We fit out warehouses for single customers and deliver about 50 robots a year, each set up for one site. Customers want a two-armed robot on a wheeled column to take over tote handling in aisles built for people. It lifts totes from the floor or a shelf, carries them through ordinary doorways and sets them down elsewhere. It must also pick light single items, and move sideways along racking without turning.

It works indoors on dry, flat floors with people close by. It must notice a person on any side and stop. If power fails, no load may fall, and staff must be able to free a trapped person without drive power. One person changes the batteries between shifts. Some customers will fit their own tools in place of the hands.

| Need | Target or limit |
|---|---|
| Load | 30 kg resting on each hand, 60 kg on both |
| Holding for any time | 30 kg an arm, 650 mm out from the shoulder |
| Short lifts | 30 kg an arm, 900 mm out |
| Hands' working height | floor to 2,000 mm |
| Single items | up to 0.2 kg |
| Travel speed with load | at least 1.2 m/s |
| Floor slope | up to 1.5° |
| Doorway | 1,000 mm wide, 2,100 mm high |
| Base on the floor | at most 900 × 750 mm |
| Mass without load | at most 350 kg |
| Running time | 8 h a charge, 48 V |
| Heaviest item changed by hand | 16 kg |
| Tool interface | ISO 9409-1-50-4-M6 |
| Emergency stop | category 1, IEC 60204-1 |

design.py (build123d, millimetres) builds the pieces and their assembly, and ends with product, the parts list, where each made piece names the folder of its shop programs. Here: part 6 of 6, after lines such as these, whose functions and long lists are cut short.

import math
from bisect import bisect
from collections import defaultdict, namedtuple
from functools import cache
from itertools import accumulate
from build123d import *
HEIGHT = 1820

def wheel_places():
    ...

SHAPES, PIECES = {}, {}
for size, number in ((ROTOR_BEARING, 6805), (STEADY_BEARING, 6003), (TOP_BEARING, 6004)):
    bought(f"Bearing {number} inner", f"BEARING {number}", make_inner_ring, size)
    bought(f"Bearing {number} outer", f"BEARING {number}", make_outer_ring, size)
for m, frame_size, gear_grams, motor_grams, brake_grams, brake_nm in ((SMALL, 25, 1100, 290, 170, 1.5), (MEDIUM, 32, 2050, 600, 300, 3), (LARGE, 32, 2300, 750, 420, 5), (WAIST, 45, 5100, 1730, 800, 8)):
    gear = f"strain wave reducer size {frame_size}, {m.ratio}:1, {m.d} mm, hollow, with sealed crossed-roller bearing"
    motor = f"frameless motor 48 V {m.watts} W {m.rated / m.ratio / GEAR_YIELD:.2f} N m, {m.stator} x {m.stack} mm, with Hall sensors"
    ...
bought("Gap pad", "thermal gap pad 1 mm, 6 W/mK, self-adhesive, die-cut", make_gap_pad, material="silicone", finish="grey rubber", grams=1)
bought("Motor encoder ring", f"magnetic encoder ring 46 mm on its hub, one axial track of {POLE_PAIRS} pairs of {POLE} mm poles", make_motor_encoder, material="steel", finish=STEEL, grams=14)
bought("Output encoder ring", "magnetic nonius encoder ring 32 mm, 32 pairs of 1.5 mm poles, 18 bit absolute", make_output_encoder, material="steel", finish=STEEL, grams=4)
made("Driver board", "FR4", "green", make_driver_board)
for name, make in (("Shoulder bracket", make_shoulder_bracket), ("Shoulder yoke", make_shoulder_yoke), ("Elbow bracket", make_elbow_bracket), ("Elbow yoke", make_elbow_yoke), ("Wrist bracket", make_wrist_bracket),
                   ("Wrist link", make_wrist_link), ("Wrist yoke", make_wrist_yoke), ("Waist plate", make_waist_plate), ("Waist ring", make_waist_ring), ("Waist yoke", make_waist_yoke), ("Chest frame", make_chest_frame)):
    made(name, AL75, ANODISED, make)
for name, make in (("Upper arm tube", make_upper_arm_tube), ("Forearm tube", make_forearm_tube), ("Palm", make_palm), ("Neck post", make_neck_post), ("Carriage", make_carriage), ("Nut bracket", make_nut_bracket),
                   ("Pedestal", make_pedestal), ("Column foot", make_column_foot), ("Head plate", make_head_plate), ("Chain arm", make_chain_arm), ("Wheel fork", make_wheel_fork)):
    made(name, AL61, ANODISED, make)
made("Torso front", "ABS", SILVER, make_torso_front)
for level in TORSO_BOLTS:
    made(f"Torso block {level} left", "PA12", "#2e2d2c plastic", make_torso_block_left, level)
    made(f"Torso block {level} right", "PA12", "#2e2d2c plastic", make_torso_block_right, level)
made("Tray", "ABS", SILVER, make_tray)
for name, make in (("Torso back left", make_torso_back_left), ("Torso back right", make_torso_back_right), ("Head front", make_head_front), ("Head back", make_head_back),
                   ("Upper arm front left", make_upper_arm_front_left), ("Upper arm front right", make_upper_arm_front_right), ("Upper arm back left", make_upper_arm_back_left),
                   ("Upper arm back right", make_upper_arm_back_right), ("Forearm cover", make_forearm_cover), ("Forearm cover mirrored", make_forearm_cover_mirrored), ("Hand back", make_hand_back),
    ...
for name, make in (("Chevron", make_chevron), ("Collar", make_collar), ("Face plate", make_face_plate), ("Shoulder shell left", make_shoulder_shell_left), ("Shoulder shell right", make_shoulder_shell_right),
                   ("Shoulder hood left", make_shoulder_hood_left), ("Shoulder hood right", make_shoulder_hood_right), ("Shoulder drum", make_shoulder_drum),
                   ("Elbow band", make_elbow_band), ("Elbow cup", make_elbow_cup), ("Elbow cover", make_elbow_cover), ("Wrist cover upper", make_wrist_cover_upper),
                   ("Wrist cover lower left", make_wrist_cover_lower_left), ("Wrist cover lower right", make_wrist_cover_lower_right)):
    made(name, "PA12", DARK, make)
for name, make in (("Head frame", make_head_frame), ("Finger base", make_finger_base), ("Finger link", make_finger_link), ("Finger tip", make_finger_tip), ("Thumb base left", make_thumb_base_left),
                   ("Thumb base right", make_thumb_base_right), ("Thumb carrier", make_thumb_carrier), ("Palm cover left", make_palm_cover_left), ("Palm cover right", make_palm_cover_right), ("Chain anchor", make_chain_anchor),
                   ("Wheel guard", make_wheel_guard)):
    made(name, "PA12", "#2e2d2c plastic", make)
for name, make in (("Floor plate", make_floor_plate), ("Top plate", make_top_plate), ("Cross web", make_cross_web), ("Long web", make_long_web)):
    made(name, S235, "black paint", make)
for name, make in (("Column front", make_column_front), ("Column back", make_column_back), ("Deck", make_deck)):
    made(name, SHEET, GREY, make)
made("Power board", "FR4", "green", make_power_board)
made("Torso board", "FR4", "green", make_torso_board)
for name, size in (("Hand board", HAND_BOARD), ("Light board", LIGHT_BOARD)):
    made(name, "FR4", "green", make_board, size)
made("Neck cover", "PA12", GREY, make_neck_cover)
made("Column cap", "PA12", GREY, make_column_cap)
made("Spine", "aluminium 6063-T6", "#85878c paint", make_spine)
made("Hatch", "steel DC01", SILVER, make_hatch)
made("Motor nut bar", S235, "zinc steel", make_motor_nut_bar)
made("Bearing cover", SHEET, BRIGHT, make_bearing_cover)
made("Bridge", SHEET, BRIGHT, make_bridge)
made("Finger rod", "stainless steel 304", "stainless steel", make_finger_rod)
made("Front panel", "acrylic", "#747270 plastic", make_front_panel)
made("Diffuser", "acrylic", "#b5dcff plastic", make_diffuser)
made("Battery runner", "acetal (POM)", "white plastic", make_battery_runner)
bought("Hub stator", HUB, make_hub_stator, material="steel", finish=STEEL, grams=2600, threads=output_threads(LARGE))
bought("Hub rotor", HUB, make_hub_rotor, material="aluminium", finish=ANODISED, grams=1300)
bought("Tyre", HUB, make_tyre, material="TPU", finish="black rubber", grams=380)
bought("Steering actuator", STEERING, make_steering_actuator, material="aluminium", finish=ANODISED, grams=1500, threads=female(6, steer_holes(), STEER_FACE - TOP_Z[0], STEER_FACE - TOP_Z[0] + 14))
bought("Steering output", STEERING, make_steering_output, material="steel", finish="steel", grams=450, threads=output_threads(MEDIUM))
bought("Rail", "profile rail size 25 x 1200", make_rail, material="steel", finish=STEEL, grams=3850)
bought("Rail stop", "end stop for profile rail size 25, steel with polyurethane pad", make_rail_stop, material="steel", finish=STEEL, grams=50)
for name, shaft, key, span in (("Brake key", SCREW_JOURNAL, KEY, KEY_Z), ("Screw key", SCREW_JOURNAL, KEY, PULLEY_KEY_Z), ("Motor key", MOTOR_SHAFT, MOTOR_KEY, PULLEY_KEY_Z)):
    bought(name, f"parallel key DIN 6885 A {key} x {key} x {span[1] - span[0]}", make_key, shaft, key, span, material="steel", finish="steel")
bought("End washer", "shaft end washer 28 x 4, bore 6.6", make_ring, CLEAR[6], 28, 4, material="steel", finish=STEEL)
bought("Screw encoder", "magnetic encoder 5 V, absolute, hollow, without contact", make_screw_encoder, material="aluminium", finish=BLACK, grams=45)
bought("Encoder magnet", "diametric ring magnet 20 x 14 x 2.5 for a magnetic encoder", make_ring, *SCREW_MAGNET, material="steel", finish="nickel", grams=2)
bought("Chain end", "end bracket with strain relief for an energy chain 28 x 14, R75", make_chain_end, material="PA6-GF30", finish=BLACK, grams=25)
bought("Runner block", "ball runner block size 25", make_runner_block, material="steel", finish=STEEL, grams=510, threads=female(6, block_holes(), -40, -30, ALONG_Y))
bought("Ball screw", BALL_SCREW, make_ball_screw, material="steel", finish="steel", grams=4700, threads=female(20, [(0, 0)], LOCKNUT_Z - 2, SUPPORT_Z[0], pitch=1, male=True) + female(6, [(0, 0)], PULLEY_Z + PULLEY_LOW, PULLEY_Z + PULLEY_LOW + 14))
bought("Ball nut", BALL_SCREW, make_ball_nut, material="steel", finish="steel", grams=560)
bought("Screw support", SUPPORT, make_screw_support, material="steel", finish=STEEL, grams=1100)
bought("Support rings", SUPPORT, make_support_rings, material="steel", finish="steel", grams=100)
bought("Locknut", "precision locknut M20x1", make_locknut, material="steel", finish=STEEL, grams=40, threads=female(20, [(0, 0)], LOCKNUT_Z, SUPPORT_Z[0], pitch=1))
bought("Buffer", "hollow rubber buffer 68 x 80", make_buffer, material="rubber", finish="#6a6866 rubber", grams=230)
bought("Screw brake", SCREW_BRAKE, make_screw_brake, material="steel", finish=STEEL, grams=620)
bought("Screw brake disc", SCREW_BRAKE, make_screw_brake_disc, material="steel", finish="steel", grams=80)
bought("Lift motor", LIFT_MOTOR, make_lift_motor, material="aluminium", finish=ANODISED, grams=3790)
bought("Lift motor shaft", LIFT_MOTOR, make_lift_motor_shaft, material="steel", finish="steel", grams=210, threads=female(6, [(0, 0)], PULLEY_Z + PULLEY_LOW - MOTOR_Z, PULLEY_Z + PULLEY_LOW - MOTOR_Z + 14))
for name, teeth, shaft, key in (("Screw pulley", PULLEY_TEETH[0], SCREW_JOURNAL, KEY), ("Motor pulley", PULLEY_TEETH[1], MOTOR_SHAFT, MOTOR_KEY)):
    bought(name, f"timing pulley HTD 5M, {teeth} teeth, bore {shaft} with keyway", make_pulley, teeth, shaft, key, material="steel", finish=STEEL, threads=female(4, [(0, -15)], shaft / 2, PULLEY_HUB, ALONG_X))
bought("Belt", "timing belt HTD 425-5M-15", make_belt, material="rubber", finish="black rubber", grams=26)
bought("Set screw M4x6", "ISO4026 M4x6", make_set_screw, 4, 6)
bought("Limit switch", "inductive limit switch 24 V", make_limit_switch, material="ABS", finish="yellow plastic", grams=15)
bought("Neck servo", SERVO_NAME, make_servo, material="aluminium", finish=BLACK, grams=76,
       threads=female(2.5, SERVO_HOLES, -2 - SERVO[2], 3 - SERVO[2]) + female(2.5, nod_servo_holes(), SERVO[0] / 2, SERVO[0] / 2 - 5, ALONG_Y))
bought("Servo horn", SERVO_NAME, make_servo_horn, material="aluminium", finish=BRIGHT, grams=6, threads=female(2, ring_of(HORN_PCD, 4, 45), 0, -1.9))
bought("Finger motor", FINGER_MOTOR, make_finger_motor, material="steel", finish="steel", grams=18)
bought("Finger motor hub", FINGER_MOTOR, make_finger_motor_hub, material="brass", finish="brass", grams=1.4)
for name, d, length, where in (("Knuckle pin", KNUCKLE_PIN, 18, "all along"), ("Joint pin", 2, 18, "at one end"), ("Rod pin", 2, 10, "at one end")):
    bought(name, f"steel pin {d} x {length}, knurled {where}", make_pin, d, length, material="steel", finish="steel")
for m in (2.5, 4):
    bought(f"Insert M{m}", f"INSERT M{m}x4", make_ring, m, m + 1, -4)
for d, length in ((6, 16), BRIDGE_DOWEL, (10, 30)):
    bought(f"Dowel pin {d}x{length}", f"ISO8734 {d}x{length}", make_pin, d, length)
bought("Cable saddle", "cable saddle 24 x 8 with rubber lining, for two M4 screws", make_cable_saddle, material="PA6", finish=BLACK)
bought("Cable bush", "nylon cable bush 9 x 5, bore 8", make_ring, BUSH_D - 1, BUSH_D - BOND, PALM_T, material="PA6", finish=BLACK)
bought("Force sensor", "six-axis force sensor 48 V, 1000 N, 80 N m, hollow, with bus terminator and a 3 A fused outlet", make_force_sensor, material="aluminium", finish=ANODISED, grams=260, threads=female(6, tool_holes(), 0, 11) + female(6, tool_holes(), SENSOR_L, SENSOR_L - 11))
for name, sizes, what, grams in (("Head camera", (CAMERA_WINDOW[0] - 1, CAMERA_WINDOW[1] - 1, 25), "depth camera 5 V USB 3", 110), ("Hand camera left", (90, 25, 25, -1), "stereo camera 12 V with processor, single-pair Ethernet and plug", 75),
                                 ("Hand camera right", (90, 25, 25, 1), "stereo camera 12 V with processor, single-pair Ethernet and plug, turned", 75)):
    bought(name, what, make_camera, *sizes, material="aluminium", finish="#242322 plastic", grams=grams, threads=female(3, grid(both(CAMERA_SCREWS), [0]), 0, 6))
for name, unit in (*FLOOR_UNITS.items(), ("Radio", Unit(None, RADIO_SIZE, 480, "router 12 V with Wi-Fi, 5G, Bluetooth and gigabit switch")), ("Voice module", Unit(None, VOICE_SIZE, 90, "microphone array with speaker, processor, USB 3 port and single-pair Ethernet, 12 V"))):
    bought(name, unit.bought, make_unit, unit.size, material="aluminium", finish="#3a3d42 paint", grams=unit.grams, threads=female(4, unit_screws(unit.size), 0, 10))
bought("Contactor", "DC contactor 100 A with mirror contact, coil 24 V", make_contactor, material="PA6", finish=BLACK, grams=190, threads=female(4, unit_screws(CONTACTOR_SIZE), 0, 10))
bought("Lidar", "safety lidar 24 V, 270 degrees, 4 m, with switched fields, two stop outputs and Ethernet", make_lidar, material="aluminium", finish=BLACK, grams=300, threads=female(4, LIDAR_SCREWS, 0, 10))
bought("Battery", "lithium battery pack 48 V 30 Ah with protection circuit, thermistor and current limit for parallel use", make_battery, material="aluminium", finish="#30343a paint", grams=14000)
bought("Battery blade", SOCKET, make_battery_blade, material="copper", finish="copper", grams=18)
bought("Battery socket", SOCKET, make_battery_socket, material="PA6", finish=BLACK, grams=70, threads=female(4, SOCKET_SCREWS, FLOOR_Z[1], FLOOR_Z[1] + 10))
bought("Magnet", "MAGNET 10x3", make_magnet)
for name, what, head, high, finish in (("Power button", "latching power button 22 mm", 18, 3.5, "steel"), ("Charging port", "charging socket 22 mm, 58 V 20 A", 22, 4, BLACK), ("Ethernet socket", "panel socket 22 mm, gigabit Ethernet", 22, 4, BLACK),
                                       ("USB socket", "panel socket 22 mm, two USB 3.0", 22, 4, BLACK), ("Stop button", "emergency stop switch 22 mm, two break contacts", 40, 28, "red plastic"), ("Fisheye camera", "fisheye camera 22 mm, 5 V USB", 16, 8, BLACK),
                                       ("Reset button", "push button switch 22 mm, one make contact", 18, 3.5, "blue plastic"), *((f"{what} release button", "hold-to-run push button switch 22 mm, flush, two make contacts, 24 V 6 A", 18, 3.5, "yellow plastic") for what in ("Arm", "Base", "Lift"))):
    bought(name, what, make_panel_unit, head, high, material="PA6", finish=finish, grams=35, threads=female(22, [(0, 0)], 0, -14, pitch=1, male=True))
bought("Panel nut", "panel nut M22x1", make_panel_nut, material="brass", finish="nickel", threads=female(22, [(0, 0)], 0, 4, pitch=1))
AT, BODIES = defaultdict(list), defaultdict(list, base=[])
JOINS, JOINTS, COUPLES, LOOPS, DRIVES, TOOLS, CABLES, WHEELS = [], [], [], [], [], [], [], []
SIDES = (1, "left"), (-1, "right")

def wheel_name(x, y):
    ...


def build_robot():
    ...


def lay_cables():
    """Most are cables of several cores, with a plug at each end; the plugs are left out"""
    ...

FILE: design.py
def copies(piece):
    shape = SHAPES[piece]()
    return [at * shape for at in AT[piece]]


def mirror_move(**angles):
    return {f"{hand} {joint.replace('_', ' ')}": angle for _, hand in SIDES for joint, angle in angles.items()}


if __name__ == "__main__":
    order = build_robot()
    lay_cables()
    assembly = Compound(children=[
        *copies("Floor plate"),  # Floor plate
        *copies("Cross web"),  # Cross web
        *copies("Long web"),  # Long web
        *copies("Top plate"),  # Top plate
        *copies("Grommet 84x6"),  # Grommet 84x6
        *copies("Grommet 44x6"),  # Grommet 44x6
        *copies("Computer"),  # Computer
        *copies("Cap screw M4x16"),  # Cap screw M4x16
        *copies("Converter 24 V"),  # Converter 24 V
        *copies("Converter 12 V"),  # Converter 12 V
        *copies("Lift driver"),  # Lift driver
        *copies("Safety relay"),  # Safety relay
        *copies("Release battery"),  # Release battery
        *copies("Braking resistor"),  # Braking resistor
        *copies("Contactor"),  # Contactor
        *copies("Lidar"),  # Lidar
        *copies("Standoff M4x25"),  # Standoff M4x25
        *copies("Radio"),  # Radio
        *copies("Standoff M3x6"),  # Standoff M3x6
        *copies("Power board"),  # Power board
        *copies("Cap screw M3x6"),  # Cap screw M3x6
        *copies("Light board"),  # Light board
        *copies("Battery socket"),  # Battery socket
        *copies("Battery blade"),  # Battery blade
        *copies("Battery runner"),  # Battery runner
        *copies("Insert M4"),  # Insert M4
        *copies("Cap screw M4x12"),  # Cap screw M4x12
        *copies("Wheel fork"),  # Wheel fork
        *copies("Steering actuator"),  # Steering actuator
        *copies("Steering output"),  # Steering output
        *copies("Cap screw M6x16"),  # Cap screw M6x16
        *copies("Hub stator"),  # Hub stator
        *copies("Hub rotor"),  # Hub rotor
        *copies("Tyre"),  # Tyre
        *copies("Wheel guard"),  # Wheel guard
        *copies("Cap screw M8x20"),  # Cap screw M8x20
        *copies("Cap screw M6x20"),  # Cap screw M6x20
        *copies("Column foot"),  # Column foot
        *copies("Dowel pin 10x30"),  # Dowel pin 10x30
        *copies("Dowel pin 6x16"),  # Dowel pin 6x16
        *copies("Lift motor"),  # Lift motor
        *copies("Lift motor shaft"),  # Lift motor shaft
        *copies("Motor nut bar"),  # Motor nut bar
        *copies("Cap screw M5x25"),  # Cap screw M5x25
        *copies("Bearing 6003 inner"),  # Bearing 6003 inner
        *copies("Bearing 6003 outer"),  # Bearing 6003 outer
        *copies("Screw brake"),  # Screw brake
        *copies("Screw brake disc"),  # Screw brake disc
        *copies("Cap screw M4x45"),  # Cap screw M4x45
        *copies("Pedestal"),  # Pedestal
        *copies("Cap screw M8x30"),  # Cap screw M8x30
        *copies("Spine"),  # Spine
        *copies("Cap screw M10x35"),  # Cap screw M10x35
        *copies("Rail"),  # Rail
        *copies("Cap screw M6x25"),  # Cap screw M6x25
        *copies("Limit switch"),  # Limit switch
        *copies("Cap screw M3x20"),  # Cap screw M3x20
        *copies("Chain anchor"),  # Chain anchor
        *copies("Chain end"),  # Chain end
        *copies("Tapping screw 4.2x13"),  # Tapping screw 4.2x13
        *copies("Ball screw"),  # Ball screw
        *copies("Ball nut"),  # Ball nut
        *copies("Nut bracket"),  # Nut bracket
        *copies("Buffer"),  # Buffer
        *copies("Screw support"),  # Screw support
        *copies("Support rings"),  # Support rings
        *copies("Locknut"),  # Locknut
        *copies("Brake key"),  # Brake key
        *copies("Cap screw M8x60"),  # Cap screw M8x60
        *copies("Runner block"),  # Runner block
        *copies("Rail stop"),  # Rail stop
        *copies("Cap screw M6x40"),  # Cap screw M6x40
        *copies("Carriage"),  # Carriage
        *copies("Chain arm"),  # Chain arm
        *copies("Cap screw M5x20"),  # Cap screw M5x20
        *copies("Head plate"),  # Head plate
        *copies("Cap screw M10x30"),  # Cap screw M10x30
        *copies("Bearing 6004 inner"),  # Bearing 6004 inner
        *copies("Bearing 6004 outer"),  # Bearing 6004 outer
        *copies("Encoder magnet"),  # Encoder magnet
        *copies("Bearing cover"),  # Bearing cover
        *copies("Screw encoder"),  # Screw encoder
        *copies("Button screw M4x12"),  # Button screw M4x12
        *copies("Screw key"),  # Screw key
        *copies("Screw pulley"),  # Screw pulley
        *copies("End washer"),  # End washer
        *copies("Set screw M4x6"),  # Set screw M4x6
        *copies("Motor key"),  # Motor key
        *copies("Motor pulley"),  # Motor pulley
        *copies("Belt"),  # Belt
        *copies("Cap screw M10x20"),  # Cap screw M10x20
        *copies("Column front"),  # Column front
        *copies("Countersunk screw M3x8"),  # Countersunk screw M3x8
        *copies("Column back"),  # Column back
        *copies("Column cap"),  # Column cap
        *copies("Stop button"),  # Stop button
        *copies("Panel nut"),  # Panel nut
        *copies("Reset button"),  # Reset button
        *copies("Fisheye camera"),  # Fisheye camera
        *copies("Arm release button"),  # Arm release button
        *copies("Base release button"),  # Base release button
        *copies("Lift release button"),  # Lift release button
        *copies("Magnet"),  # Magnet
        *copies("Battery"),  # Battery
        *copies("Front cover left"),  # Front cover left
        *copies("Rear cover left"),  # Rear cover left
        *copies("Tapping screw 4.2x19"),  # Tapping screw 4.2x19
        *copies("Hatch"),  # Hatch
        *copies("Front cover right"),  # Front cover right
        *copies("Rear cover right"),  # Rear cover right
        *copies("Rear panel"),  # Rear panel
        *copies("Power button"),  # Power button
        *copies("Charging port"),  # Charging port
        *copies("Ethernet socket"),  # Ethernet socket
        *copies("USB socket"),  # USB socket
        *copies("Diffuser"),  # Diffuser
        *copies("Front panel"),  # Front panel
        *copies("Tray"),  # Tray
        *copies("Deck"),  # Deck
        *copies("Button screw M4x10"),  # Button screw M4x10
        *copies("Waist plate"),  # Waist plate
        *copies("Waist ring"),  # Waist ring
        *copies("Cap screw M8x25"),  # Cap screw M8x25
        *copies("Cap screw M10x40"),  # Cap screw M10x40
        *copies("Waist motor housing"),  # Waist motor housing
        *copies("Bearing 6805 inner"),  # Bearing 6805 inner
        *copies("Bearing 6805 outer"),  # Bearing 6805 outer
        *copies("Waist stator"),  # Waist stator
        *copies("Waist rotor shaft"),  # Waist rotor shaft
        *copies("Waist rotor"),  # Waist rotor
        *copies("Waist bearing shield"),  # Waist bearing shield
        *copies("Waist wave generator"),  # Waist wave generator
        *copies("Waist flexspline"),  # Waist flexspline
        *copies("Waist output ring"),  # Waist output ring
        *copies("Waist circular spline"),  # Waist circular spline
        *copies("Waist bearing ring"),  # Waist bearing ring
        *copies("Waist lip seal"),  # Waist lip seal
        *copies("Waist shaft seal"),  # Waist shaft seal
        *copies("Cap screw M4x55"),  # Cap screw M4x55
        *copies("Waist centre tube"),  # Waist centre tube
        *copies("Waist brake"),  # Waist brake
        *copies("Waist brake disc"),  # Waist brake disc
        *copies("Cap screw M3x12"),  # Cap screw M3x12
        *copies("Motor encoder ring"),  # Motor encoder ring
        *copies("Output encoder ring"),  # Output encoder ring
        *copies("Driver board"),  # Driver board
        *copies("Waist module cap"),  # Waist module cap
        *copies("Gap pad"),  # Gap pad
        *copies("Button screw M3x16"),  # Button screw M3x16
        *copies("Cap screw M6x70"),  # Cap screw M6x70
        *copies("Chest frame"),  # Chest frame
        *copies("Dowel pin 8x16"),  # Dowel pin 8x16
        *copies("Waist yoke"),  # Waist yoke
        *copies("Cap screw M10x25"),  # Cap screw M10x25
        *copies("Large motor housing"),  # Large motor housing
        *copies("Large stator"),  # Large stator
        *copies("Large rotor shaft"),  # Large rotor shaft
        *copies("Large rotor"),  # Large rotor
        *copies("Large bearing shield"),  # Large bearing shield
        *copies("Large wave generator"),  # Large wave generator
        *copies("Large flexspline"),  # Large flexspline
        *copies("Large output ring"),  # Large output ring
        *copies("Large circular spline"),  # Large circular spline
        *copies("Large bearing ring"),  # Large bearing ring
        *copies("Large lip seal"),  # Large lip seal
        *copies("Large shaft seal"),  # Large shaft seal
        *copies("Large centre tube"),  # Large centre tube
        *copies("Large brake"),  # Large brake
        *copies("Large brake disc"),  # Large brake disc
        *copies("Large module cap"),  # Large module cap
        *copies("Cap screw M5x55"),  # Cap screw M5x55
        *copies("Bridge"),  # Bridge
        *copies("Neck servo"),  # Neck servo
        *copies("Servo horn"),  # Servo horn
        *copies("Cap screw M2.5x12"),  # Cap screw M2.5x12
        *copies("Voice module"),  # Voice module
        *copies("Torso board"),  # Torso board
        *copies("Cap screw M5x16"),  # Cap screw M5x16
        *copies("Cable saddle"),  # Cable saddle
        *copies("Cap screw M4x20"),  # Cap screw M4x20
        *copies("Torso back left"),  # Torso back left
        *copies("Torso back right"),  # Torso back right
        *copies("Torso front"),  # Torso front
        *copies("Chevron"),  # Chevron
        *copies("Collar"),  # Collar
        *copies("Torso block upper left"),  # Torso block upper left
        *copies("Torso block upper right"),  # Torso block upper right
        *copies("Torso block lower left"),  # Torso block lower left
        *copies("Torso block lower right"),  # Torso block lower right
        *copies("Tapping screw 2.9x13"),  # Tapping screw 2.9x13
        *copies("Neck post"),  # Neck post
        *copies("Cap screw M2x10"),  # Cap screw M2x10
        *copies("Neck cover"),  # Neck cover
        *copies("Cap screw M3x10"),  # Cap screw M3x10
        *copies("Head frame"),  # Head frame
        *copies("Cap screw M2.5x8"),  # Cap screw M2.5x8
        *copies("Head camera"),  # Head camera
        *copies("Cap screw M3x8"),  # Cap screw M3x8
        *copies("Cap screw M2x6"),  # Cap screw M2x6
        *copies("Head front"),  # Head front
        *copies("Face plate"),  # Face plate
        *copies("Head back"),  # Head back
        *copies("Tapping screw 2.9x16"),  # Tapping screw 2.9x16
        *copies("Shoulder bracket"),  # Shoulder bracket
        *copies("Shoulder hood left"),  # Shoulder hood left
        *copies("Cap screw M5x10"),  # Cap screw M5x10
        *copies("Upper arm tube"),  # Upper arm tube
        *copies("Medium motor housing"),  # Medium motor housing
        *copies("Medium stator"),  # Medium stator
        *copies("Medium rotor shaft"),  # Medium rotor shaft
        *copies("Medium rotor"),  # Medium rotor
        *copies("Medium bearing shield"),  # Medium bearing shield
        *copies("Medium wave generator"),  # Medium wave generator
        *copies("Medium flexspline"),  # Medium flexspline
        *copies("Medium output ring"),  # Medium output ring
        *copies("Medium circular spline"),  # Medium circular spline
        *copies("Medium bearing ring"),  # Medium bearing ring
        *copies("Medium lip seal"),  # Medium lip seal
        *copies("Medium shaft seal"),  # Medium shaft seal
        *copies("Medium centre tube"),  # Medium centre tube
        *copies("Medium brake"),  # Medium brake
        *copies("Medium brake disc"),  # Medium brake disc
        *copies("Medium module cap"),  # Medium module cap
        *copies("Shoulder yoke"),  # Shoulder yoke
        *copies("Elbow bracket"),  # Elbow bracket
        *copies("Elbow band"),  # Elbow band
        *copies("Elbow cup"),  # Elbow cup
        *copies("Forearm tube"),  # Forearm tube
        *copies("Small motor housing"),  # Small motor housing
        *copies("Small stator"),  # Small stator
        *copies("Small rotor shaft"),  # Small rotor shaft
        *copies("Small rotor"),  # Small rotor
        *copies("Small bearing shield"),  # Small bearing shield
        *copies("Small wave generator"),  # Small wave generator
        *copies("Small flexspline"),  # Small flexspline
        *copies("Small output ring"),  # Small output ring
        *copies("Small circular spline"),  # Small circular spline
        *copies("Small bearing ring"),  # Small bearing ring
        *copies("Small lip seal"),  # Small lip seal
        *copies("Small shaft seal"),  # Small shaft seal
        *copies("Cap screw M4x35"),  # Cap screw M4x35
        *copies("Small centre tube"),  # Small centre tube
        *copies("Small brake"),  # Small brake
        *copies("Small brake disc"),  # Small brake disc
        *copies("Small module cap"),  # Small module cap
        *copies("Elbow yoke"),  # Elbow yoke
        *copies("Cap screw M5x12"),  # Cap screw M5x12
        *copies("Wrist bracket"),  # Wrist bracket
        *copies("Wrist link"),  # Wrist link
        *copies("Wrist cover upper"),  # Wrist cover upper
        *copies("Wrist cover lower left"),  # Wrist cover lower left
        *copies("Tapping screw 2.9x25"),  # Tapping screw 2.9x25
        *copies("Wrist yoke"),  # Wrist yoke
        *copies("Force sensor"),  # Force sensor
        *copies("Cap screw M6x12"),  # Cap screw M6x12
        *copies("Wrist cuff"),  # Wrist cuff
        *copies("Palm"),  # Palm
        *copies("Cable bush"),  # Cable bush
        *copies("Finger base"),  # Finger base
        *copies("Finger motor"),  # Finger motor
        *copies("Finger motor hub"),  # Finger motor hub
        *copies("Finger link"),  # Finger link
        *copies("Knuckle pin"),  # Knuckle pin
        *copies("Finger rod"),  # Finger rod
        *copies("Rod pin"),  # Rod pin
        *copies("Finger tip"),  # Finger tip
        *copies("Joint pin"),  # Joint pin
        *copies("Cap screw M2.5x10"),  # Cap screw M2.5x10
        *copies("Thumb base left"),  # Thumb base left
        *copies("Thumb carrier"),  # Thumb carrier
        *copies("Insert M2.5"),  # Insert M2.5
        *copies("Palm cover left"),  # Palm cover left
        *copies("Hand back"),  # Hand back
        *copies("Hand board"),  # Hand board
        *copies("Tapping screw 2.2x6.5"),  # Tapping screw 2.2x6.5
        *copies("Hand camera left"),  # Hand camera left
        *copies("Wrist cap"),  # Wrist cap
        *copies("Forearm cover"),  # Forearm cover
        *copies("Button screw M3x8"),  # Button screw M3x8
        *copies("Forearm cover mirrored"),  # Forearm cover mirrored
        *copies("Elbow cover"),  # Elbow cover
        *copies("Button screw M3x10"),  # Button screw M3x10
        *copies("Upper arm front left"),  # Upper arm front left
        *copies("Upper arm back left"),  # Upper arm back left
        *copies("Shoulder shell left"),  # Shoulder shell left
        *copies("Shoulder drum"),  # Shoulder drum
        *copies("Shoulder hood right"),  # Shoulder hood right
        *copies("Wrist cover lower right"),  # Wrist cover lower right
        *copies("Thumb base right"),  # Thumb base right
        *copies("Palm cover right"),  # Palm cover right
        *copies("Hand camera right"),  # Hand camera right
        *copies("Upper arm front right"),  # Upper arm front right
        *copies("Upper arm back right"),  # Upper arm back right
        *copies("Shoulder shell right"),  # Shoulder shell right
    ])

    grip = mirror_move(index_finger=55, middle_finger=55, ring_finger=55, little_finger=55, thumb_swivel=70, thumb=25)
    stoop = {"lift": -480, "waist pitch": 15, "waist yaw": 0, "neck yaw": 0, "neck pitch": 25, **mirror_move(J1=32, J2=12, J3=0, J4=-32, J5=-90, J6=20, J7=15)}
    steer = lambda angle: {f"{wheel_name(x, y)} steer": angle for x, y in wheel_places()}
    product = {
        "name": "YMBOT D4 two-arm robot on a wheeled lift column",
        "yearly": 50,
        "pieces": {name: PIECES[name] for name in AT},
        "bodies": dict(BODIES),
        "joins": JOINS,
        "tolerances": {"together": [["Chest frame", "Bridge"]]},
        "joints": JOINTS,
        "couples": COUPLES,
        "loops": LOOPS,
        "drives": DRIVES,
        "tools": TOOLS,
        "rolls": {"along": [0, -1, 0], "wheels": WHEELS},
        # Supply rails
        #   48 V, 2 x 40 A: two packs of 30 Ah, each through its socket and a plug-in fuse on the Power board; the charging port has a 25 A fuse.
        #     The power button switches both converters, and without 24 V the contactors are open.
        #   48 V drives, 80 A: the same through two contactors in series. Fuses: trunk 70 A, lift 30 A, each wheel module 15 A; each arm and the waist 40 A, plug-in.
        #     The safety relay first fills the drives' 7 mF through 3.3 ohm on the Power board. It closes the contactors within 3 V of the packs, a surge of 60 A,
        #     and only if both mirror contacts have shown them open.
        #     The packs give 3.8 kW, and the computer shares that out: an arm that raises 30 kg at 1 m/s takes 0.7 kW, or 15 A.
        #   24 V, 15 A: Converter 24 V; 5 A fuse to the safety relay, which feeds the lidars, the contactors' coils and the ENABLE line. It also charges the Release battery.
        #   12 V, 15 A: Converter 12 V; fuses 10 A for computer and radio, 5 A for the torso, 1 A for the Light board. Head and fisheye cameras take 5 V from USB.
        # Emergency stop, category 1 of IEC 60204-1, by the stop button or a broken limit
        #   The relay's instant contact opens the STOP line, and the computer ramps all drives down, the base at 0.8 m/s2.
        #   After 2 s its delayed contacts open both contactors and the ENABLE line. That line feeds the lift's two brakes; it also holds up the torque of lift
        #   and wheels, each Driver board's gate and brake supply, and the neck's 12 V. So every brake falls in by wiring, until the reset button is pressed.
        # Protective stop, category 2, by the three lidars, which together see all round from 0.13 m off the base
        #   It opens the STOP line only; the relay watches ramp and standstill, and lets the robot go on by itself 2 s after the field is clear.
        #   The relay picks the fields from the wheels' speed and steering angles: along the way of travel 2.1 m at 1.5 m/s, 0.7 m at 0.5 m/s, and 0.2 m at a creep
        #   of 0.1 m/s, which lets the hands reach 0.4 m into a shelf. At rest, whoever comes within 1.5 m, taught shelves apart, slows the arms to 0.25 m/s.
        # Limits against tipping, kept by the safety relay
        #   From the lift's and joints' angles, each read by two encoders, it works out what would tip the robot with 30 kg in either hand or both, in m/s2:
        #   as drawn 2.8 forward and 2.7 sideways; both arms ahead 1.3, and leaning as well 0.84; one arm out sideways 0.93; both arms to one side 0.55.
        #   From 2.4 up, the base may run at 1.5 m/s: that is 1.5 times the parking brakes' 1.37, and a slope of 2 degrees.
        #   Below 2.4 it may only creep, and from 0.1 m/s not even a dead stop on that slope throws it over. Poses below 0.8 are barred.
        # Release without drive power, from the Release battery: 24 V, 10 A, also with the packs flat or out
        #   While the arm release button is held, the FREE line feeds brakes and logic of the 14 arm modules, 1 A an arm, but not their bridges; shorted windings damp the arms.
        #   The lift release button opens both lift brakes through the Lift driver, and a hexagon key in the screw's top then winds the torso up with 2.6 N m.
        #   The base release button feeds a second FREE line: through the wheels' cables it opens the four parking brakes, and up the trunk it feeds brake and logic of the waist's yaw module.
        #     Five brakes of at most 25 W take 5.2 A, and shorted windings damp them. The lead from the yaw to the pitch module has no FREE core, so the torso can't sink.
        # Loads, their driver and their cable
        #   16 joint modules: motor (three orange leads, up to 21 A rated and 32 A peak), Hall sensors (grey lead) and brake (red lead, chopped to 24 V) on the module's Driver board,
        #     which also reads both encoder rings, and sheds its 3 W through the gap pad and the cap into the housing.
        #     The bus (2 x 4 mm2, ENABLE, FREE, CAN, one Ethernet pair) chains the boards from the Torso board: J1 to J7 in each arm, waist yaw to waist pitch, this last lead without FREE.
        #   Force sensor: the end of the arm's chain, which it passes on to the Hand board through its 3 A fuse. Six finger motors with encoders, and the hand camera: the Hand board, 12 V 5 A.
        #   Neck servos: one bus lead from the Torso board. Head camera: USB to the voice module.
        #   Torso board: the trunk (2 x 10 mm2; 12 V, ENABLE, both FREE lines, CAN and an Ethernet pair) from the Power board, through the energy chain in the column and a loop round the waist.
        #     Its switch gives each hand camera and the voice module a pair of its own, and each arm, the waist and the neck a CAN line of its own.
        #   Lift motor with its brake and encoder (orange cable), screw brake, screw encoder, both limit switches, braking resistor: the Lift driver, fed from the Power board.
        #     It drops the screw's brake when the two encoders disagree, as they do if the belt fails.
        #   Steering actuators and hub motors have their drivers inside: one cable from the Power board to each actuator, and on through its bore to the hub.
        #   Stop and reset buttons, the three lidars, the contactors' coils and mirror contacts: the safety relay, which hears wheels, lift and joints on the base's CAN line.
        #   The three release buttons: the Release battery's terminals, and from there the Power board and the Lift driver.
        #   The front lidar's scans, radio, fisheye camera, rear sockets: the computer. There is no fan.
        "cables": CABLES,
        "order": list(order),
        "show": [
            {"move": {"roll": 300, "neck yaw": 30, **mirror_move(J2=18, J3=-15)}, "seconds": 1},
            {"move": stoop, "seconds": 1.6},
            {"move": {**stoop, **mirror_move(J2=2, J3=-8, J6=0), **grip}, "seconds": 1.2},
            {"move": {"lift": 0, "waist pitch": 0, "waist yaw": 18, "neck pitch": 0, "neck yaw": 25, **mirror_move(J1=15, J4=-15, J7=0)}, "seconds": 1.6},
            {"move": {"waist yaw": 0, **steer(90)}, "seconds": 1}],
        "spec": {"size": [None, None, HEIGHT], "volts": 48, "run_hours": 8,
                 "loads": [{"on": tool["on"], "newtons": round(9.81 * tool["payload_kg"]), "way": [0, 0, -1], "at": tool["at"]} for tool in TOOLS],
                 "grams": 267000},
    }
